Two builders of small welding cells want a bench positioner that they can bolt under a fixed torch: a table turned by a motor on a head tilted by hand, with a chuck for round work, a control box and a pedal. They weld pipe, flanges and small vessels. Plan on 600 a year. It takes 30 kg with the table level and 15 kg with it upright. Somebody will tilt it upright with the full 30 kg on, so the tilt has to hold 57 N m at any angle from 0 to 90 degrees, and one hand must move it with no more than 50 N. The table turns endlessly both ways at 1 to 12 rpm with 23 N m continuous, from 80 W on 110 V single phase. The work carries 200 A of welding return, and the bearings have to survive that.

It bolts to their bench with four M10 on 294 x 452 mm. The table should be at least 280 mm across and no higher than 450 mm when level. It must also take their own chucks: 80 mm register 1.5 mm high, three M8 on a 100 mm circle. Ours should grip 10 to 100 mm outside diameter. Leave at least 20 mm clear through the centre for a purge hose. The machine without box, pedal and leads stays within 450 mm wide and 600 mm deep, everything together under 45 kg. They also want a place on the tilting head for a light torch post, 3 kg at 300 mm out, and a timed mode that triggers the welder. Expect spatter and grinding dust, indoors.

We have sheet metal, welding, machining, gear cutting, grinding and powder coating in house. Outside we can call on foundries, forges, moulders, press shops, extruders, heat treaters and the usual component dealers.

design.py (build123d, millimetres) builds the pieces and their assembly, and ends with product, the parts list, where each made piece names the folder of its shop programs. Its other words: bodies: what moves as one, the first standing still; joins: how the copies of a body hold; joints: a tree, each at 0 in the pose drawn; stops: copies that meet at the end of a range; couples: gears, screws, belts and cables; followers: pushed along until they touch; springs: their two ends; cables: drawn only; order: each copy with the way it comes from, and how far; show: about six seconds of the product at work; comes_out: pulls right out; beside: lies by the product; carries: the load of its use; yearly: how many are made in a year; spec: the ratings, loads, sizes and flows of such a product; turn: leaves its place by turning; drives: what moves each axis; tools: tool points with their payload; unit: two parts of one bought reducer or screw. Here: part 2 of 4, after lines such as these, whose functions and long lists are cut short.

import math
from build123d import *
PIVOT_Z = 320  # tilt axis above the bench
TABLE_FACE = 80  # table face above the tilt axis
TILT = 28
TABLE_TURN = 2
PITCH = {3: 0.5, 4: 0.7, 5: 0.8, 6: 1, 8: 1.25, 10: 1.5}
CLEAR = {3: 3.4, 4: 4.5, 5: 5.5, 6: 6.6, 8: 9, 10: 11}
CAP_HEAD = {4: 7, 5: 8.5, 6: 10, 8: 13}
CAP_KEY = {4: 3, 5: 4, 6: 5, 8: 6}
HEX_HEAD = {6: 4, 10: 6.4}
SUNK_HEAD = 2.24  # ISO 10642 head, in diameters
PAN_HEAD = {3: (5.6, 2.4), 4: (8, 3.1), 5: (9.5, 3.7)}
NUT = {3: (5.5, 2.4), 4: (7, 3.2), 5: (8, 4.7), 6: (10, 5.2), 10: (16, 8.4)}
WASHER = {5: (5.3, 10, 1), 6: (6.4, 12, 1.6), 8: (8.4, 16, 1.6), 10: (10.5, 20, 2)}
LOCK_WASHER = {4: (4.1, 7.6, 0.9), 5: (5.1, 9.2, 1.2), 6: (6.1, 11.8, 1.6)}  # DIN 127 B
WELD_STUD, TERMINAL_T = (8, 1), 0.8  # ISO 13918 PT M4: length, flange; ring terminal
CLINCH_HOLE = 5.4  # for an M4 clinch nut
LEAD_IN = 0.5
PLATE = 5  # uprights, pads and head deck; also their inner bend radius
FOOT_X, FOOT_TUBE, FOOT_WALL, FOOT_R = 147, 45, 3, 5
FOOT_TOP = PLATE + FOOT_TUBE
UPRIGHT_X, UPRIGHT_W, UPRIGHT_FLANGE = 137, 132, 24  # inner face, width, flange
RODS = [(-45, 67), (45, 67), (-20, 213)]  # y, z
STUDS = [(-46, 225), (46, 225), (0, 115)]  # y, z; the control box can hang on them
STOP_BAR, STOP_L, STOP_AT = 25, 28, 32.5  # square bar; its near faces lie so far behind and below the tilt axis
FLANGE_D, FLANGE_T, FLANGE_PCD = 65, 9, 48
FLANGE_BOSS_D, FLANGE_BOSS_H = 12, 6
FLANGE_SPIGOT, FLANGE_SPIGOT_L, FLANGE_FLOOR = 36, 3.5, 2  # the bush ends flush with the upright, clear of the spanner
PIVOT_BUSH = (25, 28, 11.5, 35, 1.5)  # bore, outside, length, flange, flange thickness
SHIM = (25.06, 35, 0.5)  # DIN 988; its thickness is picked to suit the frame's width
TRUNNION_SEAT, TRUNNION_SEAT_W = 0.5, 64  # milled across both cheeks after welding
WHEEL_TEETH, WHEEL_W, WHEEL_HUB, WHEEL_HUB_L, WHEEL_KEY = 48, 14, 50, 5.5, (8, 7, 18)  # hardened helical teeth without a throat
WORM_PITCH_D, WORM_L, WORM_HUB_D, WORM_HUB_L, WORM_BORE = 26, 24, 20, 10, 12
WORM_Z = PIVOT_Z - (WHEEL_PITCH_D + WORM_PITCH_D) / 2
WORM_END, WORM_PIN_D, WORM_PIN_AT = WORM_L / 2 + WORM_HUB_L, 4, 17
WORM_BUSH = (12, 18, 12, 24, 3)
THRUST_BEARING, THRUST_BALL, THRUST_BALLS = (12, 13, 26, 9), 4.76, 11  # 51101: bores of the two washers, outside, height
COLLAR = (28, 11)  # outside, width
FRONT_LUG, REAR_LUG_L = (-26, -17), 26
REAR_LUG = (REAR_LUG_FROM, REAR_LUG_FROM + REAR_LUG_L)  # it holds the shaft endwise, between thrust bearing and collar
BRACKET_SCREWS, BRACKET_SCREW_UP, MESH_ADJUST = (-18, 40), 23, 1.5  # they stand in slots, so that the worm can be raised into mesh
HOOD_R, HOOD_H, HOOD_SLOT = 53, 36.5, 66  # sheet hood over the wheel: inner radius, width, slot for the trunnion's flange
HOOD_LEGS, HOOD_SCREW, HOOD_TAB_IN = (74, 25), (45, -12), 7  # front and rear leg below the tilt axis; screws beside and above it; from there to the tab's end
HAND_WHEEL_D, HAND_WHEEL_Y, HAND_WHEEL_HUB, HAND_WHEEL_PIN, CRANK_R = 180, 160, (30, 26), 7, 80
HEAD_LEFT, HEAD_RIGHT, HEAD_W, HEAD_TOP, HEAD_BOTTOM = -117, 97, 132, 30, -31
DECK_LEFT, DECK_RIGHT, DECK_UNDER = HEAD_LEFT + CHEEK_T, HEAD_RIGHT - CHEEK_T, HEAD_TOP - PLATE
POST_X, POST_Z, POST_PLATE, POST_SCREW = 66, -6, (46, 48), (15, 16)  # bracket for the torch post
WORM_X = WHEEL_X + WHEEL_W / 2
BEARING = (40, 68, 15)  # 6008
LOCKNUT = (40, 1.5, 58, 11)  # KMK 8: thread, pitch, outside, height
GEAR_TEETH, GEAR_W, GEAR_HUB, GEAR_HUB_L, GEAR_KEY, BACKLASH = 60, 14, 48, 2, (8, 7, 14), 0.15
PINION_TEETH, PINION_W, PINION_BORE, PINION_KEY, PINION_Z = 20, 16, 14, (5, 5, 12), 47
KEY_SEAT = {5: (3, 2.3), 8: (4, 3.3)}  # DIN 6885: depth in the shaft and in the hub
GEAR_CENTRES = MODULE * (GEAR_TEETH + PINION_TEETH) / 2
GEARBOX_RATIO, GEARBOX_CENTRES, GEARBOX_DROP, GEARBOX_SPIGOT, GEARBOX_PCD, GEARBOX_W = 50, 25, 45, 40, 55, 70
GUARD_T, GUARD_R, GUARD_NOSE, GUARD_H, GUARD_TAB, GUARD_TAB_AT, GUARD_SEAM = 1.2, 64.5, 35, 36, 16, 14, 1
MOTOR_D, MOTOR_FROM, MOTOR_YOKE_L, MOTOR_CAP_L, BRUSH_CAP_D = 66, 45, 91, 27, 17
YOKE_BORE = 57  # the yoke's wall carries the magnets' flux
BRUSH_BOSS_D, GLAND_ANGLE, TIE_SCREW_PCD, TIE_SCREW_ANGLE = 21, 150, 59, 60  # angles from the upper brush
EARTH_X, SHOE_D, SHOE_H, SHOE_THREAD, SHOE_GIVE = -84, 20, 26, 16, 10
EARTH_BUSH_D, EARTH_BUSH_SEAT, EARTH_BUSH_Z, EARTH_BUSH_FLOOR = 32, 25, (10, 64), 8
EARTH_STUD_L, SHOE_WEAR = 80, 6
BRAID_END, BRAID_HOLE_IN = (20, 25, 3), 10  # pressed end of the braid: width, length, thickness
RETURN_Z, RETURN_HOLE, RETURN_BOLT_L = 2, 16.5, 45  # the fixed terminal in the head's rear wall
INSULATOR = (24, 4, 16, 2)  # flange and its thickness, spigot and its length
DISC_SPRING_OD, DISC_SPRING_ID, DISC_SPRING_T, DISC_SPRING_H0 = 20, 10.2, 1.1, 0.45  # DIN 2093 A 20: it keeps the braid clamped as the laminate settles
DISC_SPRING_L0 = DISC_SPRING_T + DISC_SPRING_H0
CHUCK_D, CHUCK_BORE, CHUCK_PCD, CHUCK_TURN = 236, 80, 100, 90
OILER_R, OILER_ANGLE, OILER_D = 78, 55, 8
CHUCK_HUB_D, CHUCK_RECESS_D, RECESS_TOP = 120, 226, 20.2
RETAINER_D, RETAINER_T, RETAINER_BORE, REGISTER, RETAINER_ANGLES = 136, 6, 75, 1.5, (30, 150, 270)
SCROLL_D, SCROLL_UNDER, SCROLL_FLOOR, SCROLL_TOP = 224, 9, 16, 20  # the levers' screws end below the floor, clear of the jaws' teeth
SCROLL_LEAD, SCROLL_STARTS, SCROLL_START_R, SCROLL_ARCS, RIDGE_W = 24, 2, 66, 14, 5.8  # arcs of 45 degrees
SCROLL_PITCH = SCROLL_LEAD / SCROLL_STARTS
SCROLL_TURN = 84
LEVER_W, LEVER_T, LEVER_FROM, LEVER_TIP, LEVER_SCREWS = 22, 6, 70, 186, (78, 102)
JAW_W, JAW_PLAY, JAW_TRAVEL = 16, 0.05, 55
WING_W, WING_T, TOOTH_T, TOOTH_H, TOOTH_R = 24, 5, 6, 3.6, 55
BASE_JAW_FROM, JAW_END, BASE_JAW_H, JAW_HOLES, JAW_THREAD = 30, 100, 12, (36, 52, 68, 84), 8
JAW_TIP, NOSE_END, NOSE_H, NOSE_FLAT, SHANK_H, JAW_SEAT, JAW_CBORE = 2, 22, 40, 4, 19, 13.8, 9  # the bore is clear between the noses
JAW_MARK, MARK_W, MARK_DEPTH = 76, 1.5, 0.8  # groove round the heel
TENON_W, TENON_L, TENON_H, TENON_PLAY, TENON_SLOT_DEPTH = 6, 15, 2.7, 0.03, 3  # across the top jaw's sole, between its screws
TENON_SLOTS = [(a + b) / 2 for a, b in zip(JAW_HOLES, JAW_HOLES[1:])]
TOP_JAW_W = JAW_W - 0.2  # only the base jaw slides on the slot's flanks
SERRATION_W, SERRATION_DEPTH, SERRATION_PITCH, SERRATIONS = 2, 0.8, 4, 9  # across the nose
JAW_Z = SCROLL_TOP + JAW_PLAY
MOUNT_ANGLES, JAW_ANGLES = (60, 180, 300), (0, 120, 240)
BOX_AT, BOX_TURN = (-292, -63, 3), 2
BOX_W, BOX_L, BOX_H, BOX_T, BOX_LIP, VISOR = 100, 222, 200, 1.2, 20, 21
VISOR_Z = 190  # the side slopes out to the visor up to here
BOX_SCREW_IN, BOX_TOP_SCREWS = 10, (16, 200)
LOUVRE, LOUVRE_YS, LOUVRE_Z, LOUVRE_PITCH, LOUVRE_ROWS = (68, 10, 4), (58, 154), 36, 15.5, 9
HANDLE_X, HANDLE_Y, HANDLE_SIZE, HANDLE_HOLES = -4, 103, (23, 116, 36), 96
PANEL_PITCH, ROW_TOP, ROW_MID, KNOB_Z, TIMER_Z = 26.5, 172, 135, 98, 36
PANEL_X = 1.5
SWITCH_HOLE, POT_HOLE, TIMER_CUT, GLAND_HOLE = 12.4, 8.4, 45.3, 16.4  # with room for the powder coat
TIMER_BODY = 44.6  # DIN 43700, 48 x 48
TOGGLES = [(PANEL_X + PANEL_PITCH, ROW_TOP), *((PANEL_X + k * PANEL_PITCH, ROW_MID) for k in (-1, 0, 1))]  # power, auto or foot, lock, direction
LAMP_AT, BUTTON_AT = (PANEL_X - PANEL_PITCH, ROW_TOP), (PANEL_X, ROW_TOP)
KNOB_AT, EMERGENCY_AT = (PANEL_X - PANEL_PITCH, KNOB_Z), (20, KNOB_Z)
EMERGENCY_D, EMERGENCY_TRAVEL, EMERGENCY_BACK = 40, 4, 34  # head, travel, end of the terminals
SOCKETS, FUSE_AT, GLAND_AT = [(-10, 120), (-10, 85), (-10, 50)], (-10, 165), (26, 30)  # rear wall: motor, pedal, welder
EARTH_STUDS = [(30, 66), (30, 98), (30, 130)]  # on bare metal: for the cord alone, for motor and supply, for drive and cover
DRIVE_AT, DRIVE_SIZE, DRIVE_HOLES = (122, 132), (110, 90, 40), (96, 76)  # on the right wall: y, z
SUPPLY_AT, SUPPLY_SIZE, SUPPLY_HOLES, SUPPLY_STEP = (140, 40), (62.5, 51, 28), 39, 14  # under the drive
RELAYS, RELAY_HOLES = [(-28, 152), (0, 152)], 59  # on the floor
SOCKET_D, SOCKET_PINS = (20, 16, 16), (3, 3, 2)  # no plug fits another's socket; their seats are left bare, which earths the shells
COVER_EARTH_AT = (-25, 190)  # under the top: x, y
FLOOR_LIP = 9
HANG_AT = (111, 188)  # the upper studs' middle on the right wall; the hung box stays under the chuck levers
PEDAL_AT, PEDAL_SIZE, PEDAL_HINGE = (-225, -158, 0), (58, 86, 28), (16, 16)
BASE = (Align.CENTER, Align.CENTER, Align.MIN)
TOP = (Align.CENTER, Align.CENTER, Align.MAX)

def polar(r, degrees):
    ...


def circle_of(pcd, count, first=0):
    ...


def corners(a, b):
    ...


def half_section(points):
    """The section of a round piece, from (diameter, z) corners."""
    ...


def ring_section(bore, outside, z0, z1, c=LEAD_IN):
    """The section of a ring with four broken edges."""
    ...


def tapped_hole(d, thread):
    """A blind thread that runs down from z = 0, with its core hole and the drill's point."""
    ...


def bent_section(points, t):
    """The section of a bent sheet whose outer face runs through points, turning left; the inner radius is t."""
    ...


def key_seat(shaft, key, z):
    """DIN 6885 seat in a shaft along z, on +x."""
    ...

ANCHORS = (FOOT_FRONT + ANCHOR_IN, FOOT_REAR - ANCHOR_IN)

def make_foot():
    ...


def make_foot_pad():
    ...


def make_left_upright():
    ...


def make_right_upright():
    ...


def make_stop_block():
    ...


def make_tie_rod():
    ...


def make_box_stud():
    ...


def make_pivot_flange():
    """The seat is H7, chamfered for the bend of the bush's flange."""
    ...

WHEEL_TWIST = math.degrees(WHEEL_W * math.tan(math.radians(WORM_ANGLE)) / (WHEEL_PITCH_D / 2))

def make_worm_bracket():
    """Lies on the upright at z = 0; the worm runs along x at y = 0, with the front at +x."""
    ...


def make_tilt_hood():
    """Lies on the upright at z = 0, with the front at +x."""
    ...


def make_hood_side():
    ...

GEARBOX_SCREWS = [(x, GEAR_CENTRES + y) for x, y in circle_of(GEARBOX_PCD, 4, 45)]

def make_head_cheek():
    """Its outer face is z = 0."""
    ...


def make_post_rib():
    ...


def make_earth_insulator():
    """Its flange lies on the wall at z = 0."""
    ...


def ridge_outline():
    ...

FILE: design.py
SCROLL_BORE, SCROLL_FOOT = CHUCK_HUB_D + 0.15, RETAINER_T + JAW_PLAY
SCROLL_SCREWS = [(0, k * r) for k in (-1, 1) for r in LEVER_SCREWS]
SCROLL_SECTION = [(SCROLL_BORE + 1, SCROLL_FOOT), (RETAINER_D - 1, SCROLL_FOOT), (RETAINER_D, SCROLL_FOOT + LEAD_IN), (RETAINER_D, SCROLL_UNDER), (SCROLL_D - 1, SCROLL_UNDER),
                  (SCROLL_D, SCROLL_UNDER + LEAD_IN), (SCROLL_D, SCROLL_FLOOR), (SCROLL_BORE, SCROLL_FLOOR), (SCROLL_BORE, SCROLL_FOOT + LEAD_IN)]


def make_scroll():
    with BuildPart() as scroll:
        revolve(half_section(SCROLL_SECTION), Axis.Z)
        with Locations(*SCROLL_SCREWS):
            Hole(5 / 2)
        with BuildSketch(Plane.XY.offset(SCROLL_FLOOR)):
            with PolarLocations(0, SCROLL_STARTS):
                add(ridge_outline())
        extrude(amount=SCROLL_TOP - SCROLL_FLOOR)
    return scroll.part


def make_chuck_lever():
    with BuildPart() as lever:
        with BuildSketch() as outline:
            with Locations((LEVER_FROM, 0)):
                Rectangle(LEVER_TIP - LEVER_FROM, LEVER_W, align=(Align.MIN, Align.CENTER))
            fillet(outline.vertices().group_by(Axis.X)[-1], LEVER_W / 2 - 1)
        extrude(amount=LEVER_T)
        with Locations(*[Location((r, 0, 0), (180, 0, 0)) for r in LEVER_SCREWS]):
            CounterSinkHole(CLEAR[5] / 2, SUNK_HEAD * 2.5, counter_sink_angle=90)
    return lever.part


def jaw_teeth(number):
    """Each jaw meets the scroll a third of a lead further on. The teeth are flat inside and round outside, about the line that touches the involute's base circle."""
    first = (SCROLL_START_R + SCROLL_LEAD * (JAW_ANGLES[number - 1] - SCROLL_TURN) / 360 + SCROLL_PITCH / 2) % SCROLL_PITCH
    places = [x for x in (first + k * SCROLL_PITCH for k in range(10)) if BASE_JAW_FROM <= x - TOOTH_T / 2 and x + TOOTH_T / 2 <= JAW_END]
    with BuildSketch() as tooth:
        with Locations((TOOTH_T / 2 - TOOTH_R, SCROLL_LEAD / (2 * math.pi))):
            Circle(TOOTH_R)
        Rectangle(TOOTH_T, JAW_W - 4 * JAW_PLAY, mode=Mode.INTERSECT)
    with BuildSketch() as teeth:
        with Locations(*[(x, 0) for x in places]):
            add(tooth.sketch)
    return teeth.sketch


def base_jaw(number):
    with BuildPart() as jaw:
        with BuildSketch(Plane.YZ.offset(BASE_JAW_FROM)):
            Rectangle(WING_W, WING_T, align=(Align.CENTER, Align.MIN))
            Rectangle(JAW_W, BASE_JAW_H, align=(Align.CENTER, Align.MIN))
        extrude(amount=JAW_END - BASE_JAW_FROM)
        extrude(jaw_teeth(number), TOOTH_H, dir=(0, 0, -1))
        with Locations(*[(x, 0, BASE_JAW_H) for x in JAW_HOLES]):
            add(tapped_hole(5, JAW_THREAD), mode=Mode.SUBTRACT)
        with Locations(*[(x, 0, BASE_JAW_H) for x in TENON_SLOTS]):
            Box(TENON_W, WING_W, TENON_SLOT_DEPTH, align=TOP, mode=Mode.SUBTRACT)
    return jaw.part


def make_first_base_jaw():
    return base_jaw(1)


def make_second_base_jaw():
    return base_jaw(2)


def make_third_base_jaw():
    return base_jaw(3)


def top_jaw_outline():
    shoulder, half = JAW_TIP + (TOP_JAW_W - NOSE_FLAT) / 2 * math.tan(math.radians(30)), TOP_JAW_W / 2
    with BuildSketch() as outline:
        Polygon((JAW_TIP, -NOSE_FLAT / 2), (shoulder, -half), (JAW_END, -half), (JAW_END, half), (shoulder, half), (JAW_TIP, NOSE_FLAT / 2), align=None)
        fillet(outline.vertices().group_by(Axis.X)[-1], half - 2)
    return outline.sketch


SERRATION_ZS = [NOSE_H - SERRATION_PITCH * k for k in range(1, SERRATIONS + 1)]


def make_top_jaw():
    with BuildPart() as jaw:
        extrude(top_jaw_outline(), NOSE_H, dir=(0, 0, 1))
        with Locations((NOSE_END, 0, SHANK_H)):
            Box(JAW_END, WING_W, NOSE_H, align=(Align.MIN, Align.CENTER, Align.MIN), mode=Mode.SUBTRACT)
        with Locations(*[(x, 0, SHANK_H) for x in JAW_HOLES[1:3]]):
            CounterBoreHole(CLEAR[5] / 2, JAW_CBORE / 2, SHANK_H - JAW_SEAT)
        with BuildSketch(Plane.YZ.offset(JAW_MARK)):
            Rectangle(WING_W, NOSE_H, align=(Align.CENTER, Align.MIN))
            Rectangle(TOP_JAW_W - 2 * MARK_DEPTH, SHANK_H - MARK_DEPTH, align=(Align.CENTER, Align.MIN), mode=Mode.SUBTRACT)
        extrude(amount=MARK_W / 2, both=True, mode=Mode.SUBTRACT)
        with Locations((TENON_SLOTS[1], 0)):
            Box(TENON_W - TENON_PLAY, TENON_L, TENON_H, align=TOP)
        with Locations(*[(JAW_TIP, 0, z) for z in SERRATION_ZS]):
            Box(2 * SERRATION_DEPTH, JAW_W, SERRATION_W, mode=Mode.SUBTRACT)
    return jaw.part


# ---- Control box

BOX_BEND = 2 * BOX_T  # outer radius
SIDE_SCREWS = [(y, z) for y in (BOX_SCREW_IN, BOX_L - BOX_SCREW_IN) for z in (BOX_SCREW_IN, BOX_H - BOX_SCREW_IN - 6)]
TOP_SCREWS = [(BOX_W / 2 - BOX_SCREW_IN, y) for y in BOX_TOP_SCREWS]
FRONT_HOLES = [*((at, SWITCH_HOLE) for at in (*TOGGLES, LAMP_AT, BUTTON_AT)), (KNOB_AT, POT_HOLE), (EMERGENCY_AT, GLAND_HOLE)]
REAR_HOLES = [*((at, d + 0.4) for at, d in zip(SOCKETS, SOCKET_D)), (GLAND_AT, GLAND_HOLE), (FUSE_AT, SWITCH_HOLE), *((at, CLEAR[4]) for at in EARTH_STUDS)]
DRIVE_SCREWS = [(DRIVE_AT[0] + y, DRIVE_AT[1] + z) for y, z in corners(DRIVE_HOLES[0] / 2, DRIVE_HOLES[1] / 2)]
SUPPLY_SCREWS = [(SUPPLY_AT[0] + k * SUPPLY_HOLES / 2, SUPPLY_AT[1]) for k in (-1, 1)]
WALL_HOLES = [*((at, CLEAR[3]) for at in (*DRIVE_SCREWS, *SUPPLY_SCREWS)), *(((HANG_AT[0] + y, HANG_AT[1] + z - STUDS[0][1]), CLEAR[8]) for y, z in STUDS)]
RELAY_SCREWS = [(x, y + k * RELAY_HOLES / 2) for x, y in RELAYS for k in (-1, 1)]
CORNER_CUT = BOX_BEND + BOX_T  # relief where two flanges meet


def make_box_chassis():
    """Front, rear and top lip fold from the right wall."""
    half = BOX_W / 2
    with BuildPart() as chassis:
        with BuildSketch():
            add(bent_section([(-half, BOX_LIP), (-half, 0), (half, 0), (half, BOX_L), (-half, BOX_L), (-half, BOX_L - BOX_LIP)], BOX_T))
        extrude(amount=BOX_H)
        with Locations((half, 0, BOX_H)):
            Box(2 * CORNER_CUT, 3 * BOX_L, 2 * CORNER_CUT, mode=Mode.SUBTRACT)
        with BuildSketch(Plane.XZ.offset(-CORNER_CUT)):
            add(bent_section([(half, BOX_H - CORNER_CUT), (half, BOX_H), (half - BOX_LIP, BOX_H)], BOX_T))
        extrude(amount=2 * CORNER_CUT - BOX_L)
        for holes, wall, turn in ((FRONT_HOLES, 0, 90), (REAR_HOLES, BOX_L, -90)):
            for (x, z), d in holes:
                with Locations(Location((x, wall, z), (turn, 0, 0))):
                    Hole(d / 2, BOX_T)
        with Locations((PANEL_X, 0, TIMER_Z)):
            Box(TIMER_CUT, 4 * BOX_T, TIMER_CUT, mode=Mode.SUBTRACT)
        for (y, z), d in WALL_HOLES:
            with Locations(Location((half, y, z), (0, 90, 0))):
                Hole(d / 2, BOX_T)
        with Locations(*[Location((-half, y, z), (0, -90, 0)) for y, z in SIDE_SCREWS], *[(x, y, BOX_H) for x, y in TOP_SCREWS]):
            Hole(CLINCH_HOLE / 2, BOX_T)
    return chassis.part


FLOOR_HALF, FLOOR_SIDE_FROM = BOX_W / 2 - BOX_T, BOX_LIP + 2


def make_box_floor():
    """A tray whose lips are spot-welded to the three walls."""
    with BuildPart() as floor:
        with BuildSketch(Plane.YZ):
            add(bent_section([(BOX_T, FLOOR_LIP), (BOX_T, 0), (BOX_L - BOX_T, 0), (BOX_L - BOX_T, FLOOR_LIP)], BOX_T))
        extrude(amount=FLOOR_HALF - CORNER_CUT, both=True)
        with BuildSketch(Plane.XZ.offset(-BOX_L / 2)):
            add(bent_section([(-FLOOR_HALF, FLOOR_LIP), (-FLOOR_HALF, 0), (FLOOR_HALF, 0), (FLOOR_HALF, FLOOR_LIP)], BOX_T))
        extrude(amount=BOX_L / 2 - FLOOR_SIDE_FROM, both=True)
        with Locations(*RELAY_SCREWS):
            Hole(CLEAR[3] / 2)
    return floor.part


LOUVRES = [(y, LOUVRE_Z + k * LOUVRE_PITCH) for y in LOUVRE_YS for k in range(LOUVRE_ROWS)]
HANDLE_SCREWS = [(HANDLE_X, HANDLE_Y + k * HANDLE_HOLES / 2) for k in (-1, 1)]


def louvre_hood():
    """Stands on z = 0, open toward -y."""
    length, width, height = LOUVRE
    with BuildPart() as hood:
        with BuildSketch():
            Polygon((-length / 2, -width / 2), (length / 2, -width / 2), (length / 2, width / 2), (-length / 2, width / 2), align=None)
        extrude(amount=height)
        with BuildSketch(Plane.YZ):
            Polygon((-width / 2, 0), (width / 2, 0), (-width / 2, height), align=None)
        extrude(amount=length, both=True, mode=Mode.INTERSECT)
        with BuildSketch(Plane.XZ):
            Polygon((-length / 2, 0), (length / 2, 0), (length / 2 - height, height), (height - length / 2, height), align=None)
        extrude(amount=width, both=True, mode=Mode.INTERSECT)
    return hood.part


def make_box_cover():
    left, top = -BOX_W / 2 - BOX_T, BOX_H + BOX_T
    hood = louvre_hood()
    vents = [Plane((left, y, z), x_dir=(0, -1, 0), z_dir=(-1, 0, 0)).location for y, z in LOUVRES]
    with BuildPart() as cover:
        with BuildSketch(Plane.XZ.offset(VISOR)):
            add(bent_section([(BOX_W / 2, top), (left, top), (left, 0)], BOX_T))
        extrude(amount=-VISOR - BOX_L)
        with BuildSketch(Plane.YZ):
            Polygon((-VISOR, 0), (0, 0), (-VISOR, VISOR_Z), align=None)
        extrude(amount=-BOX_W, mode=Mode.SUBTRACT)
        with Locations(*vents):
            add(hood)
        with Locations(*[vent * Location((0, 0, -BOX_T)) for vent in vents]):
            add(hood, mode=Mode.SUBTRACT)
            Box(*LOUVRE[:2], BOX_T, align=TOP, mode=Mode.SUBTRACT)
        with Locations(*[Location((left, y, z), (0, -90, 0)) for y, z in SIDE_SCREWS], *[(x, y, top) for x, y in TOP_SCREWS]):
            Hole(CLEAR[4] / 2, BOX_T)
        with Locations(*[(x, y, top) for x, y in HANDLE_SCREWS]):
            Hole(CLEAR[5] / 2, BOX_T)
    return cover.part


# ---- Standard parts


def shank(d, length):
    return [(d, PITCH[d] * 0.6 - length), (d - 1.2 * PITCH[d], -length), (0, -length)]


def make_cap_screw(d, length):
    with BuildPart() as screw:
        revolve(half_section([(0, d), (CAP_HEAD[d] - 1, d), (CAP_HEAD[d], d - 0.5), (CAP_HEAD[d], 0), (d, 0), *shank(d, length)]), Axis.Z)
        with BuildSketch(Plane.XY.offset(d)):
            RegularPolygon(CAP_KEY[d] / 2, 6, major_radius=False)
        extrude(amount=-0.55 * d, mode=Mode.SUBTRACT)
    return screw.part


def make_sunk_screw(d, length):
    with BuildPart() as screw:
        revolve(half_section([(0, 0), (SUNK_HEAD * d, 0), (d, (1 - SUNK_HEAD) * d / 2), *shank(d, length)]), Axis.Z)
        with BuildSketch():
            RegularPolygon(CAP_KEY[d] * 0.4, 6, major_radius=False)
        extrude(amount=-0.44 * d, mode=Mode.SUBTRACT)
    return screw.part


def make_pan_screw(d, length):
    head, height = PAN_HEAD[d]
    with BuildPart() as screw:
        revolve(half_section([(0, height), (0.57 * head, height), (head, 0.45 * height), (head, 0), (d, 0), *shank(d, length)]), Axis.Z)
        with Locations(*[Location((0, 0, height), (0, 0, turn)) for turn in (0, 90)]):
            Box(d, d / 4, 0.6 * height, align=TOP, mode=Mode.SUBTRACT)
    return screw.part


def make_nut(d, flats, height, collar=0):
    with BuildPart() as nut:
        with BuildSketch():
            RegularPolygon(flats / 2, 6, major_radius=False)
        extrude(amount=height)
        if collar:
            Cylinder(collar / 2, height / 4, align=BASE)
        Hole(d / 2)
    return nut.part


def make_ring(bore, outside, height):
    with BuildPart() as ring:
        Cylinder(outside / 2, height, align=BASE)
        Hole(bore / 2)
    return ring.part


def make_pin(d, length, align=None):
    with BuildPart() as pin:
        Cylinder(d / 2, length, align=align or BASE)
        chamfer(pin.edges().filter_by(GeomType.CIRCLE), d / 10)
    return pin.part


def make_spring_pin(d, length):
    with BuildPart() as pin:
        add(make_pin(d, length))
        Hole(0.3 * d)
        Box(0.12 * d, d, length, align=(Align.CENTER, Align.MIN, Align.MIN), mode=Mode.SUBTRACT)
    return pin.part


def make_hex_bolt(d, length):
    with BuildPart() as bolt:
        revolve(half_section([(0, 0), (d, 0), *shank(d, length)]), Axis.Z)
        with BuildSketch():
            RegularPolygon(NUT[d][0] / 2, 6, major_radius=False)
        extrude(amount=HEX_HEAD[d])
    return bolt.part


def make_weld_stud():
    with BuildPart() as stud:
        revolve(half_section([(0, 0), (5.5, 0), (5.5, WELD_STUD[1]), (4, WELD_STUD[1]), (4, WELD_STUD[0] - 0.4), (3.2, WELD_STUD[0]), (0, WELD_STUD[0])]), Axis.Z)
    return stud.part


def make_lock_washer(bore, outside, thickness):
    with BuildPart() as washer:
        add(make_ring(bore, outside, thickness))
        Box(outside, 0.3, thickness, align=(Align.MIN, Align.CENTER, Align.MIN), mode=Mode.SUBTRACT)
    return washer.part


def make_disc_spring_disc():
    """Unloaded; its nut presses it flat."""
    with BuildPart() as disc:
        with BuildSketch(Plane.XZ):
            Polygon((DISC_SPRING_OD / 2, 0), (DISC_SPRING_OD / 2, DISC_SPRING_T), (DISC_SPRING_ID / 2, DISC_SPRING_L0), (DISC_SPRING_ID / 2, DISC_SPRING_H0), align=None)
            fillet(vertices(), 0.12 * DISC_SPRING_T)
        revolve(axis=Axis.Z)
    return disc.part


def make_key(width, height, length):
    with BuildPart() as key:
        with BuildSketch():
            SlotOverall(length, width)
        extrude(amount=height)
    return key.part


def make_clinch_nut():
    with BuildPart() as nut:
        revolve(half_section([(4, -0.9), (CLINCH_HOLE, -0.9), (CLINCH_HOLE, 0), (7.9, 0), (7.9, 2), (4, 2)]), Axis.Z)
    return nut.part


def make_pivot_bush():
    bore, outside, length, flange, wall = PIVOT_BUSH
    with BuildPart() as bush:
        with Locations((0, 0, wall - length)):
            Cylinder(outside / 2, length, align=BASE)
        chamfer(bush.edges().filter_by(GeomType.CIRCLE).sort_by(Axis.Z)[0], 0.6, 0.6 * math.tan(math.radians(20)), reference=bush.faces().filter_by(GeomType.CYLINDER)[0])
        Cylinder(flange / 2, wall, align=BASE)
        Hole(bore / 2)
        fillet(bush.edges().filter_by(GeomType.CIRCLE).group_by(Axis.Z)[-1].sort_by(SortBy.RADIUS)[0], 0.9 * wall)  # the bend
        with Locations((0, -flange / 2, 0)):
            Box(0.1 + 0.008 * outside, flange, 3 * length, mode=Mode.SUBTRACT)  # the joint
    return bush.part


def make_worm_bush():
    bore, outside, length, flange, thickness = WORM_BUSH
    with BuildPart() as bush:
        with Locations((0, 0, thickness - length)):
            Cylinder(outside / 2, length, align=BASE)
        Cylinder(flange / 2, thickness, align=BASE)
        Hole(bore / 2)
        rims = bush.edges().filter_by(GeomType.CIRCLE).group_by(Axis.Z)
        chamfer(rims[0] + rims[-1], 0.4)
    return bush.part


BALL_TRACK, BALL_D, RING_SPLIT = (BEARING[0] + BEARING[1]) / 2, 7.9, 49


def make_inner_ring():
    with BuildPart() as ring:
        revolve(ring_section(BEARING[0], RING_SPLIT, 0, BEARING[2]), Axis.Z)
        with Locations((0, 0, BEARING[2] / 2)):
            Torus(BALL_TRACK / 2, BALL_D / 2 + 0.05, mode=Mode.SUBTRACT)
    return ring.part


def make_outer_ring():
    """With the seals, and the balls as one band."""
    with BuildPart() as ring:
        revolve(ring_section(RING_SPLIT + 0.1, BEARING[1], 0, BEARING[2]), Axis.Z)
        with Locations((0, 0, BEARING[2] / 2)):
            Torus(BALL_TRACK / 2, BALL_D / 2)
    return ring.part


def make_locknut():
    thread, _, outside, height = LOCKNUT
    with BuildPart() as nut:
        revolve(half_section([(thread, 0), (outside, 0), (outside, height - 3), (outside - 9, height), (thread, height)]), Axis.Z)
        with PolarLocations(outside / 2, 4):
            Box(5, 6, height, align=BASE, mode=Mode.SUBTRACT)
    return nut.part


def make_oiler():
    with BuildPart() as oiler:
        revolve(half_section([(0, 1), (OILER_D + 1, 1), (OILER_D + 1, 0), (OILER_D, 0), (OILER_D, -7), (OILER_D - 1, -8), (0, -8)]), Axis.Z)
        with Locations((0, 0, 1)):
            Hole(2, 0.8)
        Sphere(1.8)
    return oiler.part


THRUST_TRACK, THRUST_WASHER_T = (THRUST_BEARING[0] + THRUST_BEARING[2]) / 4, 3.2


def make_thrust_washer():
    """The shaft's washer; its back is z = 0."""
    bore, _, outside, height = THRUST_BEARING
    with BuildPart() as washer:
        add(make_ring(bore, outside, THRUST_WASHER_T))
        with Locations((0, 0, height / 2 + 0.08)):
            Torus(THRUST_TRACK, THRUST_BALL / 2 + 0.1, mode=Mode.SUBTRACT)
    return washer.part


def make_thrust_race():
    """The housing's washer with the caged balls."""
    _, bore, outside, height = THRUST_BEARING
    with BuildPart() as race:
        add(make_ring(bore, outside, THRUST_WASHER_T))
        with Locations((0, 0, height / 2 - 0.8)):
            add(make_ring(bore + 0.5, outside - 1.5, 1.6))
        with Locations((0, 0, height / 2)):
            with PolarLocations(THRUST_TRACK, THRUST_BALLS):
                Sphere(THRUST_BALL / 2)
    return race.part


COLLAR_SCREW = Location((COLLAR[0] / 2 - 4, 3.5, COLLAR[1] / 2), (-90, 0, 0))


def make_clamp_collar():
    outside, width = COLLAR
    with BuildPart() as collar:
        revolve(ring_section(WORM_BORE, outside, 0, width), Axis.Z)
        Box(outside, 1.5, width, align=(Align.MIN, Align.CENTER, Align.MIN), mode=Mode.SUBTRACT)
        with Locations(COLLAR_SCREW):
            Cylinder(CAP_HEAD[4] / 2 + 0.5, outside, align=BASE, mode=Mode.SUBTRACT)
            Cylinder(CLEAR[4] / 2, 3, align=TOP, mode=Mode.SUBTRACT)
            Hole(4 / 2)
    return collar.part


def make_hand_wheel():
    (hub, length), rim, grip, grip_l = HAND_WHEEL_HUB, 9, 22, 65
    spoke, middle = HAND_WHEEL_D / 2 - rim, length - 6
    with BuildPart() as wheel:
        Cylinder(hub / 2, length, align=BASE)
        with Locations((0, 0, middle)):
            Torus(spoke, rim)
            with PolarLocations(spoke / 2, 3):
                Box(spoke, 14, 10)
        with Locations((CRANK_R, 0, middle)):
            Cone(6, grip / 2, rim + grip_l, align=BASE)
        fillet(wheel.edges().group_by(Axis.Z)[-1], 7)
        Hole(WORM_BORE / 2)
        with Locations(Location((0, 0, HAND_WHEEL_PIN), (0, 90, 0))):
            Cylinder(WORM_PIN_D / 2, hub + 1, mode=Mode.SUBTRACT)
    return wheel.part


def make_braid_end():
    """The braid leaves toward +y."""
    width, length, thickness = BRAID_END
    with BuildPart() as end:
        with Locations((0, length / 2 - BRAID_HOLE_IN)):
            Box(width, length, thickness, align=BASE)
        Hole(10.5 / 2)
    return end.part


# ---- Gearmotor. The gearbox has its origin on the output axis at the mounting face; the motor's pieces lie along the worm's axis.

ON_WORM = Plane((-GEARBOX_CENTRES, 0, -GEARBOX_DROP), x_dir=(0, 0, 1), z_dir=(0, 1, 0)).location
OUTPUT_BEARING, ROTOR_BEARING = (17, 35, 10), (10, 26, 8)  # 6003, 6000
OUTPUT_BEARING_Z = (-64, -10)
MOTOR_CAP_Z = MOTOR_FROM + MOTOR_YOKE_L
MOTOR_END = MOTOR_CAP_Z + MOTOR_CAP_L
ROTOR_BEARING_Z = (-31, MOTOR_FROM - ROTOR_BEARING[2], MOTOR_END - 10)
BRUSH_Z = MOTOR_CAP_Z + 11
ON_GLAND = Plane((0, 0, BRUSH_Z), x_dir=(0, 0, 1), z_dir=(*polar(1, GLAND_ANGLE), 0)).location
OUTPUT_SHOULDER, OUTPUT_END = PINION_Z - DECK_UNDER, PINION_Z - DECK_UNDER + PINION_W - 0.5
PINION_KEY_Z = (OUTPUT_SHOULDER + OUTPUT_END) / 2


def make_gearbox_case():
    half, bearing = GEARBOX_W / 2, OUTPUT_BEARING[1]
    with BuildPart() as barrel:
        revolve(half_section([(0, -half), (36, -half), (36, MOTOR_FROM - 6), (MOTOR_D + 2, MOTOR_FROM - 6), (MOTOR_D + 2, MOTOR_FROM), (0, MOTOR_FROM)]), Axis.Z)
    with BuildPart() as worm_room:
        revolve(half_section([(0, -31), (26, -31), (26, -23), (20, -23), (20, MOTOR_FROM - 8), (26, MOTOR_FROM - 8), (26, MOTOR_FROM), (0, MOTOR_FROM)]), Axis.Z)
    with BuildPart() as case:
        with BuildSketch(Plane.XY.offset(-GEARBOX_DROP)):
            RectangleRounded(GEARBOX_W - 2, GEARBOX_W - 2, 12)
        extrude(amount=21, both=True)
        revolve(half_section([(0, -GEARBOX_DROP), (42, -GEARBOX_DROP), (42, -10), (GEARBOX_W, -10), (GEARBOX_W, 0), (GEARBOX_SPIGOT, 0), (GEARBOX_SPIGOT, 3), (GEARBOX_SPIGOT - 2, 4), (0, 4)]), Axis.Z)
        add(ON_WORM * barrel.part)
        add(ON_WORM * worm_room.part, mode=Mode.SUBTRACT)
        revolve(half_section([(0, -64), (bearing, -64), (bearing, -54), (48, -54), (48, -32), (28, -32), (28, -10), (bearing, -10), (bearing, 0), (17.4, 0), (17.4, 4), (0, 4)]), Axis.Z, mode=Mode.SUBTRACT)
        with Locations(*circle_of(GEARBOX_PCD, 4, 45)):
            Hole(6 / 2, 10)
    return case.part


def make_gearbox_output():
    """Worm wheel, without its teeth, on the output shaft."""
    shaft = OUTPUT_BEARING[0] - 0.04
    with BuildPart() as output:
        revolve(half_section([(0, -63), (shaft, -63), (shaft, -51), (38, -51), (38, -39), (shaft, -39), (shaft, OUTPUT_SHOULDER), (PINION_BORE, OUTPUT_SHOULDER), (PINION_BORE, OUTPUT_END - LEAD_IN), (PINION_BORE - 1, OUTPUT_END), (0, OUTPUT_END)]), Axis.Z)
        add(key_seat(PINION_BORE, PINION_KEY, PINION_KEY_Z), mode=Mode.SUBTRACT)
        with Locations((0, 0, OUTPUT_END)):
            add(tapped_hole(5, 12), mode=Mode.SUBTRACT)
    return output.part


def make_motor_yoke():
    return make_ring(YOKE_BORE, MOTOR_D, MOTOR_YOKE_L)


def make_motor_magnet():
    with BuildPart() as magnet:
        revolve(half_section([(45, 12), (YOKE_BORE, 12), (YOKE_BORE, MOTOR_YOKE_L - 12), (45, MOTOR_YOKE_L - 12)]), Axis.Z, 140)
    return magnet.part


def make_motor_rotor():
    """Worm, without its thread, shaft, armature and commutator."""
    shaft = ROTOR_BEARING[0] - 0.04
    steps = [(shaft, -30, -14), (11.6, -14, 14), (shaft, 14, MOTOR_FROM + 4), (36, MOTOR_FROM + 4, MOTOR_FROM + 14), (44, MOTOR_FROM + 14, MOTOR_CAP_Z - 14), (36, MOTOR_CAP_Z - 14, MOTOR_CAP_Z - 2),
             (20, MOTOR_CAP_Z - 2, BRUSH_Z + 4), (shaft, BRUSH_Z + 4, MOTOR_END - 3)]
    with BuildPart() as rotor:
        revolve(half_section([(0, steps[0][1]), *[(d, z) for d, *ends in steps for z in ends], (0, steps[-1][2])]), Axis.Z)
    return rotor.part


def make_motor_cap():
    outside = MOTOR_D + 2
    with BuildPart() as cap:
        revolve(half_section([(outside, MOTOR_CAP_Z), (outside, MOTOR_END), (0, MOTOR_END), (0, MOTOR_END - 2), (26, MOTOR_END - 2), (26, MOTOR_END - 10), (54, MOTOR_END - 10), (54, MOTOR_CAP_Z)]), Axis.Z)
        fillet(cap.edges().filter_by(GeomType.CIRCLE).group_by(Axis.Z)[-1], 1.5)
        with Locations(*[Location((k * (outside / 2 + 0.3), 0, BRUSH_Z), (0, k * 90, 0)) for k in (-1, 1)]):
            Cylinder(BRUSH_BOSS_D / 2, 4, align=TOP)
            CounterBoreHole(5, BRUSH_CAP_D / 2, 4.3, 20)
        with Locations(ON_GLAND * Location((0, 0, outside / 2))):
            CounterBoreHole(3.2, 6, 3, 20)
        with Locations(*[(x, y, MOTOR_END - 5) for x, y in circle_of(TIE_SCREW_PCD, 2, TIE_SCREW_ANGLE)]):
            Cylinder(5.5, 5, align=BASE, mode=Mode.SUBTRACT)
            add(make_pan_screw(4, 2))  # heads of the tie screws
    return cap.part


def make_brush_holder():
    """Screw-in cap with its carbon brush."""
    with BuildPart() as holder:
        revolve(half_section([(0, 10.1), (7, 10.1), (7, 14), (10, 14), (10, 30), (BRUSH_CAP_D, 30), (BRUSH_CAP_D, 35), (14, 35), (14, 34.4), (0, 34.4)]), Axis.Z)
        with Locations((0, 0, 34.4)):
            Box(9, 1.5, 3, mode=Mode.SUBTRACT)
    return holder.part


def make_motor_gland():
    with BuildPart() as gland:
        revolve(half_section([(6.4, 31), (12, 31), (12, 46), (9, 49), (6.4, 49)]), Axis.Z)
        with BuildSketch(Plane.XY.offset(37)):
            RegularPolygon(7, 6, major_radius=False)
            Circle(3.2, mode=Mode.SUBTRACT)
        extrude(amount=6)
    return gland.part


# ---- Bought parts of the control box. Panel parts have their origin on the panel's outer face.

TOGGLE_CASE, TOGGLE_PIVOT, TOGGLE_LUGS = (19, 29, 20), 5, [(x, y) for x in (-5, 5) for y in (-9.5, 0, 9.5)]
TOGGLE_BACK, LAMP_BACK, POT_BACK, TIMER_BACK, SOCKET_BACK, FUSE_BACK = 28, 28, 18, 100, 13, 36  # ends of the terminals


def lugs(places, root, end):
    with BuildPart() as tags:
        with Locations(*[(x, y, -root) for x, y in places]):
            Box(2.8, 0.8, end - root, align=TOP)
    return tags.part


def make_toggle_switch():
    with BuildPart() as switch:
        with Locations((0, 0, -BOX_T)):
            Box(*TOGGLE_CASE, align=TOP)
        revolve(half_section([(0, -BOX_T), (12, -BOX_T), (12, 7), (10.5, 8), (8.7, 8), (8.7, 0.6), (0, 0.6)]), Axis.Z)
        add(lugs(TOGGLE_LUGS, TOGGLE_CASE[2], TOGGLE_BACK))
    return switch.part


def make_toggle_lever():
    with BuildPart() as lever:
        Sphere(4.3)
        Cone(2, 2.8, 13, align=BASE)
        with Locations((0, 0, 13)):
            Sphere(2.9)
    return lever.part


def make_barrel(bezel, height, back, pocket=0):
    """Lamp, button or fuse holder for a 12 mm hole."""
    with BuildPart() as barrel:
        revolve(half_section([(0, 6 - back), (11, 6 - back), (11, -10), (12, -10), (12, 0), (bezel, 0), (bezel - 1.5, height), (0, height)]), Axis.Z)
        add(lugs([(0, -3), (0, 3)], back - 6, back))
        if pocket:
            Cylinder(pocket / 2, height, align=BASE, mode=Mode.SUBTRACT)
    return barrel.part


def make_round_cap(d, height):
    with BuildPart() as cap:
        Cylinder(d / 2, height, align=BASE)
        fillet(cap.edges().group_by(Axis.Z)[-1], min(1.5, height / 2))
    return cap.part


def make_emergency_stop():
    """For a 16 mm hole, with its yellow ground."""
    with BuildPart() as button:
        revolve(half_section([(0, 6 - EMERGENCY_BACK), (15, 6 - EMERGENCY_BACK), (15, -10), (16, -10), (16, 0), (EMERGENCY_D + 4, 0), (EMERGENCY_D + 4, 1.5), (24, 1.5), (24, 8), (12.1, 8), (12.1, 0), (0, 0)]), Axis.Z)
        add(lugs([(-4, 0), (4, 0)], EMERGENCY_BACK - 6, EMERGENCY_BACK))
    return button.part


def make_emergency_head():
    with BuildPart() as head:
        revolve(half_section([(0, 0), (12, 0), (12, 10), (EMERGENCY_D - 2, 10), (EMERGENCY_D, 11), (EMERGENCY_D, 16), (EMERGENCY_D - 8, 22), (0, 22)]), Axis.Z)
    return head.part


def make_potentiometer():
    with BuildPart() as pot:
        revolve(half_section([(0, -13), (24, -13), (24, -BOX_T), (8, -BOX_T), (8, 6), (6.05, 6), (6.05, -6), (0, -6)]), Axis.Z)
        add(lugs([(x, 8) for x in (-5, 0, 5)], 13, POT_BACK))
    return pot.part


KNOB_D, KNOB_H, KNOB_LIFT, KNOB_POINTER = 26, 15, 2, 205


def make_knob():
    with BuildPart() as knob:
        revolve(half_section([(16, 0), (KNOB_D, 0), (KNOB_D, 3), (KNOB_D - 2, 4), (KNOB_D - 3, KNOB_H), (0, KNOB_H), (0, KNOB_H - 2), (6, KNOB_H - 2), (6, 5), (16, 5)]), Axis.Z)
        with Locations((0, 0, 5)):
            with PolarLocations(KNOB_D / 2 + 3, 8, KNOB_POINTER + 22.5):
                Cylinder(5.5, KNOB_H, align=BASE, mode=Mode.SUBTRACT)
        with Locations(Location((*polar(KNOB_D / 2 - 2, KNOB_POINTER), KNOB_H), (0, 0, KNOB_POINTER))):
            Box(7, 1, 0.6, align=TOP, mode=Mode.SUBTRACT)
    return knob.part


def make_timer():
    with BuildPart() as timer:
        Box(48, 48, 5, align=BASE)
        chamfer(timer.edges().group_by(Axis.Z)[-1], 0.8)
        Box(TIMER_BODY, TIMER_BODY, TIMER_BACK - 22, align=TOP)
        Box(38, 40, TIMER_BACK, align=TOP)  # plug-on socket with its terminals
    return timer.part


def make_timer_display():
    with BuildPart() as display:
        Box(30, 13, 0.6, align=BASE)
    return display.part


def make_timer_keys():
    with BuildPart() as keys:
        Box(34, 16, 1, align=BASE)
        with GridLocations(6, 5.5, 5, 3):
            Box(4, 4, 2.5, align=BASE)
    return keys.part


def make_timer_cover():
    with BuildPart() as cover:
        with BuildSketch():
            RectangleRounded(46, 46, 2)
        extrude(amount=5)
        chamfer(cover.edges().group_by(Axis.Z)[-1], 1)
        with Locations(*[Location((k * 14, 23.5, 2), (0, 90, 0)) for k in (-1, 1)]):
            Cylinder(1.8, 6)  # hinge knuckles
        with Locations((0, -23.5, 1)):
            Box(10, 3, 2.5, align=BASE)  # finger catch
        Box(43, 43, 3.5, align=BASE, mode=Mode.SUBTRACT)
    return cover.part


def make_timer_clip():
    with BuildPart() as clip:
        Box(52, 52, 10, align=TOP)
        Box(TIMER_BODY, TIMER_BODY, 10, align=TOP, mode=Mode.SUBTRACT)
    return clip.part


DRIVE_BOARD_Z, DRIVE_OPEN, TERMINAL_PITCH, TERMINAL_H = 7, 28, 7.6, 14
DRIVE_TERMINALS = ("L", "N", "PE", "A+", "A-", "0V", "wiper", "5V", "reverse", "run", "common")
SUPPLY_TERMINALS, SUPPLY_PITCH = ("L", "N", "PE", "-", "+"), 7.62
DRIVE_BOSSES = corners(DRIVE_HOLES[0] / 2, DRIVE_HOLES[1] / 2)
TERMINAL_Y = DRIVE_SIZE[1] / 2 - 13


def make_drive_case():
    length, width, height = DRIVE_SIZE
    with BuildPart() as case:
        Box(*DRIVE_SIZE, align=BASE)
        with Locations((0, 1, 2)):
            Box(length - 2, width, height - 3, align=BASE, mode=Mode.SUBTRACT)
        with Locations((0, width / 2, 2)):
            Box(length - 2, 2 * DRIVE_OPEN, height, align=BASE, mode=Mode.SUBTRACT)
        with Locations(*DRIVE_BOSSES):
            Cylinder(3.5, DRIVE_BOARD_Z, align=BASE)
            Hole(3 / 2, DRIVE_BOARD_Z)
    return case.part

def make_drive_board():
    with BuildPart() as board:
        Box(DRIVE_SIZE[0] - 6, DRIVE_SIZE[1] - 6, 1.6, align=BASE)
    return board.part


def make_drive_parts():
    """Bulk capacitor, choke, rectifier and H-bridge on their cooling bar."""
    with BuildPart() as parts:
        with Locations((-26, -8)):
            Cylinder(12, 28, align=BASE)
        with Locations((2, -10)):
            Cylinder(10, 16, align=BASE)
        with Locations((0, -26)):
            Box(84, 16, 14, align=BASE)
        with Locations((30, -6)):
            Box(20, 26, 18, align=BASE)
    return parts.part


def make_drive_terminals():
    with BuildPart() as block:
        Box(len(DRIVE_TERMINALS) * TERMINAL_PITCH, 12, TERMINAL_H, align=BASE)
        with Locations((0, 0, TERMINAL_H)):
            with GridLocations(TERMINAL_PITCH, 0, len(DRIVE_TERMINALS), 1):
                Hole(2.2, 2)
    return block.part


SUPPLY_SCREW_TOPS = [((SUPPLY_SIZE[0] - SUPPLY_STEP) / 2, 3 - SUPPLY_SIZE[1] / 2 + (k + 0.5) * SUPPLY_PITCH, SUPPLY_SIZE[2] - 10.5) for k in range(len(SUPPLY_TERMINALS))]


def make_power_supply():
    """Its terminals lie at +x, between barriers."""
    length, width, height = SUPPLY_SIZE
    with BuildPart() as supply:
        with Locations((-SUPPLY_STEP / 2, 0)):
            Box(length - SUPPLY_STEP, width, height, align=BASE)
        Box(length, width, 1.5, align=BASE)
        with Locations(*[(x - 1, y) for x, y, _ in SUPPLY_SCREW_TOPS]):
            Box(SUPPLY_STEP - 2, SUPPLY_PITCH + 1.5, height - 5, align=BASE)
        with Locations(*[(x, y, z - 2.5) for x, y, z in SUPPLY_SCREW_TOPS]):
            Box(SUPPLY_STEP, SUPPLY_PITCH - 1.5, height, align=BASE, mode=Mode.SUBTRACT)
            Cylinder(2.7, 2.5, align=BASE)
        with Locations((-SUPPLY_STEP / 2, 0, height)):
            with GridLocations(8, 8, 4, 4):
                Hole(2.5, 1)
        with Locations(*[Location((k * SUPPLY_HOLES / 2, 0, 0), (180, 0, 0)) for k in (-1, 1)]):
            Hole(3 / 2, 2)
    return supply.part


RELAY_SOCKET, RELAY_BASE = (23, 72, 26), 16


def make_relay_socket():
    with BuildPart() as socket:
        Box(*RELAY_SOCKET[:2], RELAY_BASE, align=BASE)
        Box(RELAY_SOCKET[0], 32, RELAY_SOCKET[2], align=BASE)
        with Locations(*[(0, k * RELAY_HOLES / 2) for k in (-1, 1)]):
            Hole(CLEAR[3] / 2)
    return socket.part


def make_relay():
    with BuildPart() as relay:
        Box(21.5, 28, 36, align=BASE)
        chamfer(relay.edges().group_by(Axis.Z)[-1], 1)
    return relay.part


PIN_CIRCLE, PLUG_L = {16: 7.6, 20: 11}, {16: 39, 20: 45}


def make_panel_socket(d, pins):
    with BuildPart() as socket:
        revolve(half_section([(0, -9), (d, -9), (d, -BOX_T - 2.5), (1.2 * d, -BOX_T - 2.5), (1.2 * d, -BOX_T), (d, -BOX_T), (d, 10), (d - 2.8, 10), (d - 2.8, 0), (0, 0)]), Axis.Z)
        add(lugs(circle_of(PIN_CIRCLE[d], pins, 90), 9, SOCKET_BACK))
    return socket.part


def make_cable_plug(d):
    length = PLUG_L[d]
    with BuildPart() as plug:
        revolve(half_section([(0, 0), (d - 3.1, 0), (d - 3.1, 10), (d, 10), (d, 3), (d + 3.5, 3), (d + 3.5, 13), (d, 13), (d, length - 12), (d - 4, length - 8), (d - 4, length), (0, length)]), Axis.Z)
        with Locations((0, 0, length - 4)):
            Box(d + 2, 5, 6)
    return plug.part


def make_cord_gland():
    with BuildPart() as gland:
        revolve(half_section([(7.2, -9), (16, -9), (16, 0), (18, 0), (18, 16), (12, 21), (7.2, 21)]), Axis.Z)
        add(make_nut(16, 19, 5))
    return gland.part


def make_ring_terminal():
    with BuildPart() as terminal:
        Cylinder(4, TERMINAL_T, align=BASE)
        with Locations((0, -8)):
            Box(4, 12, TERMINAL_T, align=BASE)
        with Locations((0, -11)):
            Box(5, 7, 4, align=BASE)
        Hole(4.3 / 2)
    return terminal.part


HANDLE_SEAT = 12


def make_handle():
    width, length, height = HANDLE_SIZE
    half = length / 2
    with BuildPart() as handle:
        with BuildSketch(Plane.YZ) as side:
            Polygon((-half, 0), (half, 0), (half, HANDLE_SEAT + 1), (half - 12, height), (12 - half, height), (-half, HANDLE_SEAT + 1), align=None)
            fillet(side.vertices().group_by(Axis.Y)[-1], 5)
            RectangleRounded(length - 40, 2 * (height - 9), 6, mode=Mode.SUBTRACT)
        extrude(amount=width / 2, both=True)
        fillet([edge for face in handle.faces().filter_by(Axis.X) for edge in face.edges() if edge.center().Z > 0.1], 1.5)
        with BuildSketch(Plane.XY.offset(HANDLE_SEAT)):
            with Locations((0, half), (0, -half)):
                RectangleRounded(width - 6, 32, 2)
        extrude(amount=height, mode=Mode.SUBTRACT)
        with Locations(*[(0, k * HANDLE_HOLES / 2) for k in (-1, 1)]):
            Hole(CLEAR[5] / 2)
    return handle.part


def make_pedal_base():
    width, length, _ = PEDAL_SIZE
    with BuildPart() as base:
        with Locations((0, 0, 3)):
            Box(width - 4, length - 7, 15, align=BASE)
        with Locations(*corners(width / 2 - 9, length / 2 - 11)):
            Cylinder(6, 3, align=BASE)
        with Locations(Location((0, *PEDAL_HINGE), (0, 90, 0))):
            Cylinder(1.5, width + 4)
            with Locations((0, 0, width / 2 + 1.3), (0, 0, -width / 2 - 1.3)):
                Cylinder(2.8, 2.2)
    return base.part


def make_pedal_tread():
    width, length, height = PEDAL_SIZE
    with BuildPart() as tread:
        with BuildSketch(Plane.XY.offset(10)):
            RectangleRounded(width, length, 2)
        extrude(amount=height - 11)
        fillet(tread.edges().group_by(Axis.Z)[-1], 1.5)
        Box(width - 2.4, length - 2.4, height - 2.2, align=BASE, mode=Mode.SUBTRACT)
        with Locations((0, -14, height - 1)):
            with GridLocations(0, 3.3, 1, 16):
                Box(width - 7, 1.8, 1, align=BASE)
        with Locations(Location((0, *PEDAL_HINGE), (0, 90, 0))):
            Hole(1.55)
    return tread.part


def make_mains_plug():
    """NEMA 5-15; the cord enters at y = 0."""
    with BuildPart() as plug:
        with Locations((0, 16, 11)):
            Box(24, 32, 22)
        chamfer(plug.edges().filter_by(Axis.Y), 4)
        with Locations((-6.35, 40, 14), (6.35, 40, 14)):
            Box(1.5, 16, 6.3)
        with Locations(Location((0, 41, 4), (90, 0, 0))):
            Cylinder(2.4, 18)
    return plug.part


# ---- Places

X, Y, Z = Vector(1, 0, 0), Vector(0, 1, 0), Vector(0, 0, 1)


def facing(origin, z_dir, x_dir=None):
    return Plane(origin, x_dir=x_dir or (Y if abs(z_dir.X) else X), z_dir=z_dir).location


def lift(z):
    return Location((0, 0, z))


def point(place, x=0, y=0, z=0):
    return [round(v, 4) for v in (place * Location((x, y, z))).position]


def way(place, x=0, y=0, z=1):
    return [round(v, 6) for v in ((place * Location((x, y, z))).position - place.position).normalized()]


SIDES = (-1, 1)
FLIP = Rotation(180, 0, 0)
HEAD = Location((0, 0, PIVOT_Z), (TILT, 0, 0))
SPINDLE = HEAD * Rotation(0, 0, TABLE_TURN)
TABLE = SPINDLE * lift(TABLE_FACE)
CHUCK = TABLE * Rotation(0, 0, CHUCK_TURN)
SCROLL = CHUCK * Rotation(0, 0, SCROLL_TURN)
JAWS = [CHUCK * Location((0, 0, JAW_Z), (0, 0, angle)) for angle in JAW_ANGLES]
LEVERS = [SCROLL * Location((0, 0, SCROLL_UNDER - LEVER_T), (0, 0, angle)) for angle in (-90, 90)]
GEARBOX = HEAD * Location((0, GEAR_CENTRES, DECK_UNDER))
OUTPUT = GEARBOX * Rotation(0, 0, 270 - 180 / PINION_TEETH - TABLE_TURN * GEAR_TEETH / PINION_TEETH)
MOTOR = GEARBOX * ON_WORM
CHEEKS = [HEAD * facing((x, 0, 0), side * X, side * Y) for side, x in zip(SIDES, (HEAD_LEFT, HEAD_RIGHT))]
TRUNNIONS = [cheek * lift(-TRUNNION_SEAT) for cheek in CHEEKS]
PIVOTS = [facing((side * (UPRIGHT_X + PLATE), 0, PIVOT_Z), side * X) for side in SIDES]
FLANGE_BOLTS = [pivot * Location((x, y, FLANGE_T)) for pivot in PIVOTS for x, y in circle_of(FLANGE_PCD, 4, 45)]
ROD_ENDS = [facing((side * (UPRIGHT_X + PLATE), y, z), side * X) for side in SIDES for y, z in RODS]
WORM_AXIS = facing((WORM_X, 0, WORM_Z), Y, Z)
WORM = WORM_AXIS * Rotation(0, 0, 180 - WHEEL_TEETH * (TILT + WHEEL_TWIST / 2 - 270))
WORM_COLLAR = WORM * lift(REAR_LUG[1] + WORM_BUSH[4])
WORM_BUSHES = [WORM_AXIS * lift(FRONT_LUG[1]), WORM_AXIS * lift(REAR_LUG[0]) * FLIP, WORM_AXIS * lift(REAR_LUG[1])]
POST = HEAD * facing((POST_X, HEAD_W / 2, POST_Z), Y, -X)
POST_BOLTS = [POST * Location((x, y, PLATE)) for x, y in corners(*POST_SCREW)]
EARTH = HEAD * Location((EARTH_X, 0))
RETURN = HEAD * facing((EARTH_X, HEAD_W / 2, RETURN_Z), Y)
BRAID_ENDS = [EARTH * lift(EARTH_BUSH_Z[0] - SHOE_WEAR - NUT[10][1] - BRAID_END[2]), RETURN * lift(-PLATE - INSULATOR[1] - BRAID_END[2])]
RETURN_SPRING = RETURN * lift(INSULATOR[1] + WASHER[10][2])
RETURN_NUT = RETURN_SPRING * lift(DISC_SPRING_T)
EARTH_WASHERS = [BRAID_ENDS[0] * FLIP, RETURN * lift(INSULATOR[1]), *[RETURN_NUT * lift(NUT[10][1] + k * WASHER[10][2]) for k in (0, 1)]]  # the welder's lead goes between the last two
EARTH_NUTS = [BRAID_ENDS[0] * lift(BRAID_END[2]), EARTH_WASHERS[0] * lift(WASHER[10][2]), RETURN_NUT, EARTH_WASHERS[3] * lift(WASHER[10][2])]
BOX = Location(BOX_AT, (0, 0, BOX_TURN))
DRIVE = BOX * facing((BOX_W / 2 - BOX_T, *DRIVE_AT), -X, -Y)
SUPPLY = BOX * facing((BOX_W / 2 - BOX_T, *SUPPLY_AT), -X)
RELAY_PLACES = [BOX * Location((x, y, BOX_T)) for x, y in RELAYS]
COVER_FIXINGS = [*[BOX * facing((-BOX_W / 2, y, z), -X) for y, z in SIDE_SCREWS], *[BOX * Location((x, y, BOX_H)) for x, y in TOP_SCREWS]]
PEDAL = Location(PEDAL_AT)


def front(x, z):
    return BOX * facing((x, 0, z), -Y)


def rear(x, z):
    return BOX * facing((x, BOX_L, z), Y, -X)


def key_place(shaft, key, z):
    return facing((shaft / 2 - KEY_SEAT[key[0]][0], 0, z), X, Z)


def across(z, length):
    return facing((-length / 2, 0, z), X)


KNOB, TIMER, INSIDE = front(*KNOB_AT), front(PANEL_X, TIMER_Z), lift(-BOX_T) * FLIP
COVER_STUD = BOX * Location((*COVER_EARTH_AT, BOX_H), (0, 180, 0))
EARTHINGS = [*[rear(*at) * INSIDE for at in EARTH_STUDS], COVER_STUD * lift(WASHER[6][2])]
RING_TURNS = [(90,), (45, 135), (45, 90), (0,)]  # a ring terminal for each core, two on a stud at most
EARTH_RINGS = [stud * Location((0, 0, k * TERMINAL_T), (0, 0, turn)) for stud, turns in zip(EARTHINGS, RING_TURNS) for k, turn in enumerate(turns)]
RING_TOPS = [stud * lift(len(turns) * TERMINAL_T) for stud, turns in zip(EARTHINGS, RING_TURNS)]
HANDLE_NUTS = [BOX * Location((x, y, BOX_H)) * FLIP for x, y in HANDLE_SCREWS]
BRACKET_BOLTS = [facing((UPRIGHT_X + PLATE, y, WORM_Z + BRACKET_SCREW_UP), X) for y in BRACKET_SCREWS]
HOOD = facing((UPRIGHT_X, 0, PIVOT_Z), -X, -Y)
HOOD_BOLTS = [facing((UPRIGHT_X + PLATE, k * HOOD_SCREW[0], PIVOT_Z + HOOD_SCREW[1]), X) for k in SIDES]
GEARBOX_BOLTS = [HEAD * Location((x, y, HEAD_TOP)) for x, y in GEARBOX_SCREWS]
SOCKET_NAMES = ("Motor", "Pedal", "Welder")

if __name__ == "__main__":
    foot, pad, rod, stud, flange, cheek, rib, lever, top_jaw = make_foot(), make_foot_pad(), make_tie_rod(), make_box_stud(), make_pivot_flange(), make_head_cheek(), make_post_rib(), make_chuck_lever(), make_top_jaw()
    cap = {size: make_cap_screw(*size) for size in ((4, 6), (4, 10), (5, 12), (5, 20), (6, 16), (6, 25), (8, 16), (8, 20), (8, 30))}
    sunk = {size: make_sunk_screw(*size) for size in ((4, 8), (5, 12), (5, 16), (6, 14), (6, 16))}
    pan = {size: make_pan_screw(*size) for size in ((3, 3), (3, 6), (3, 20), (4, 6), (4, 8), (4, 10), (5, 12))}
    washer = {d: make_ring(*sizes) for d, sizes in WASHER.items()}
    lock_washer = {d: make_lock_washer(*sizes) for d, sizes in LOCK_WASHER.items()}
    nut = {d: make_nut(d, *sizes) for d, sizes in NUT.items()}
    pivot_bush, worm_bush, clinch_nut = make_pivot_bush(), make_worm_bush(), make_clinch_nut()
    inner_ring, outer_ring = make_inner_ring(), make_outer_ring()
    output_bearing, rotor_bearing, magnet, brush = make_ring(*OUTPUT_BEARING), make_ring(*ROTOR_BEARING), make_motor_magnet(), make_brush_holder()
    toggle, toggle_lever, panel_nut, socket_nut, plug = make_toggle_switch(), make_toggle_lever(), make_nut(12, 14, 3, 17), make_nut(16, 18, 2), make_cable_plug(16)
    shim, insulator, braid_end = make_ring(*SHIM), make_earth_insulator(), make_braid_end()
    relay_socket, relay, rubber_foot, terminal, hex_bolt = make_relay_socket(), make_relay(), make_pin(14, BOX_AT[2], TOP), make_ring_terminal(), make_hex_bolt(6, 16)
    assembly = Compound(children=[
        *[Location((side * FOOT_X, 0, PLATE)) * foot for side in SIDES],  # Foot
        *[Location((side * FOOT_X, y, 0), (0, 0, turn)) * pad for side in SIDES for y, turn in zip(ANCHORS, (0, 180))],  # Foot pad
        facing((-UPRIGHT_X, 0, FOOT_TOP), -X, -Y) * make_left_upright(),  # Left upright-1
        facing((UPRIGHT_X, 0, FOOT_TOP), X) * make_right_upright(),  # Right upright-1
        facing((-UPRIGHT_X, STOP_AT + STOP_BAR / 2, PIVOT_Z - STOP_AT - STOP_BAR / 2), X) * make_stop_block(),  # Stop block-1
        *[facing((0, y, z), X) * rod for y, z in RODS],  # Tie rod
        *[end * washer[8] for end in ROD_ENDS],  # Rod washer
        *[end * lift(WASHER[8][2]) * cap[8, 20] for end in ROD_ENDS],  # Rod screw
        *[facing((-UPRIGHT_X - PLATE, y, z), -X) * stud for y, z in STUDS],  # Box stud
        *[facing((-UPRIGHT_X, y, z), X) * cap[6, 16] for y, z in STUDS],  # Stud screw
        *[pivot * flange for pivot in PIVOTS],  # Pivot flange
        *[pivot * lift(-FLANGE_SPIGOT_L) * FLIP * pivot_bush for pivot in PIVOTS],  # Pivot bush
        *[bolt * washer[6] for bolt in FLANGE_BOLTS],  # Flange washer
        *[bolt * lift(WASHER[6][2]) * lock_washer[6] for bolt in FLANGE_BOLTS],  # Flange lock washer
        *[bolt * lift(WASHER[6][2] + LOCK_WASHER[6][2]) * cap[6, 25] for bolt in FLANGE_BOLTS],  # Flange screw
        *[bolt * lift(-FLANGE_T - PLATE) * FLIP * nut[6] for bolt in FLANGE_BOLTS],  # Flange nut
        *[pivot * lift(FLANGE_T + FLANGE_BOSS_H) * sunk[4, 8] for pivot in PIVOTS],  # Vent screw
        facing((UPRIGHT_X, 0, WORM_Z), -X, -Y) * make_worm_bracket(),  # Worm bracket-1
        *[bolt * washer[8] for bolt in BRACKET_BOLTS],  # Bracket washer
        *[bolt * lift(WASHER[8][2]) * cap[8, 16] for bolt in BRACKET_BOLTS],  # Bracket screw
        HOOD * make_tilt_hood(),  # Tilt hood-1
        HOOD * lift(HOOD_H) * make_hood_side(),  # Hood side-1
        *[HOOD * Location((k * HOOD_SCREW[0], HOOD_SCREW[1], GUARD_T)) * clinch_nut for k in SIDES],  # Hood nut
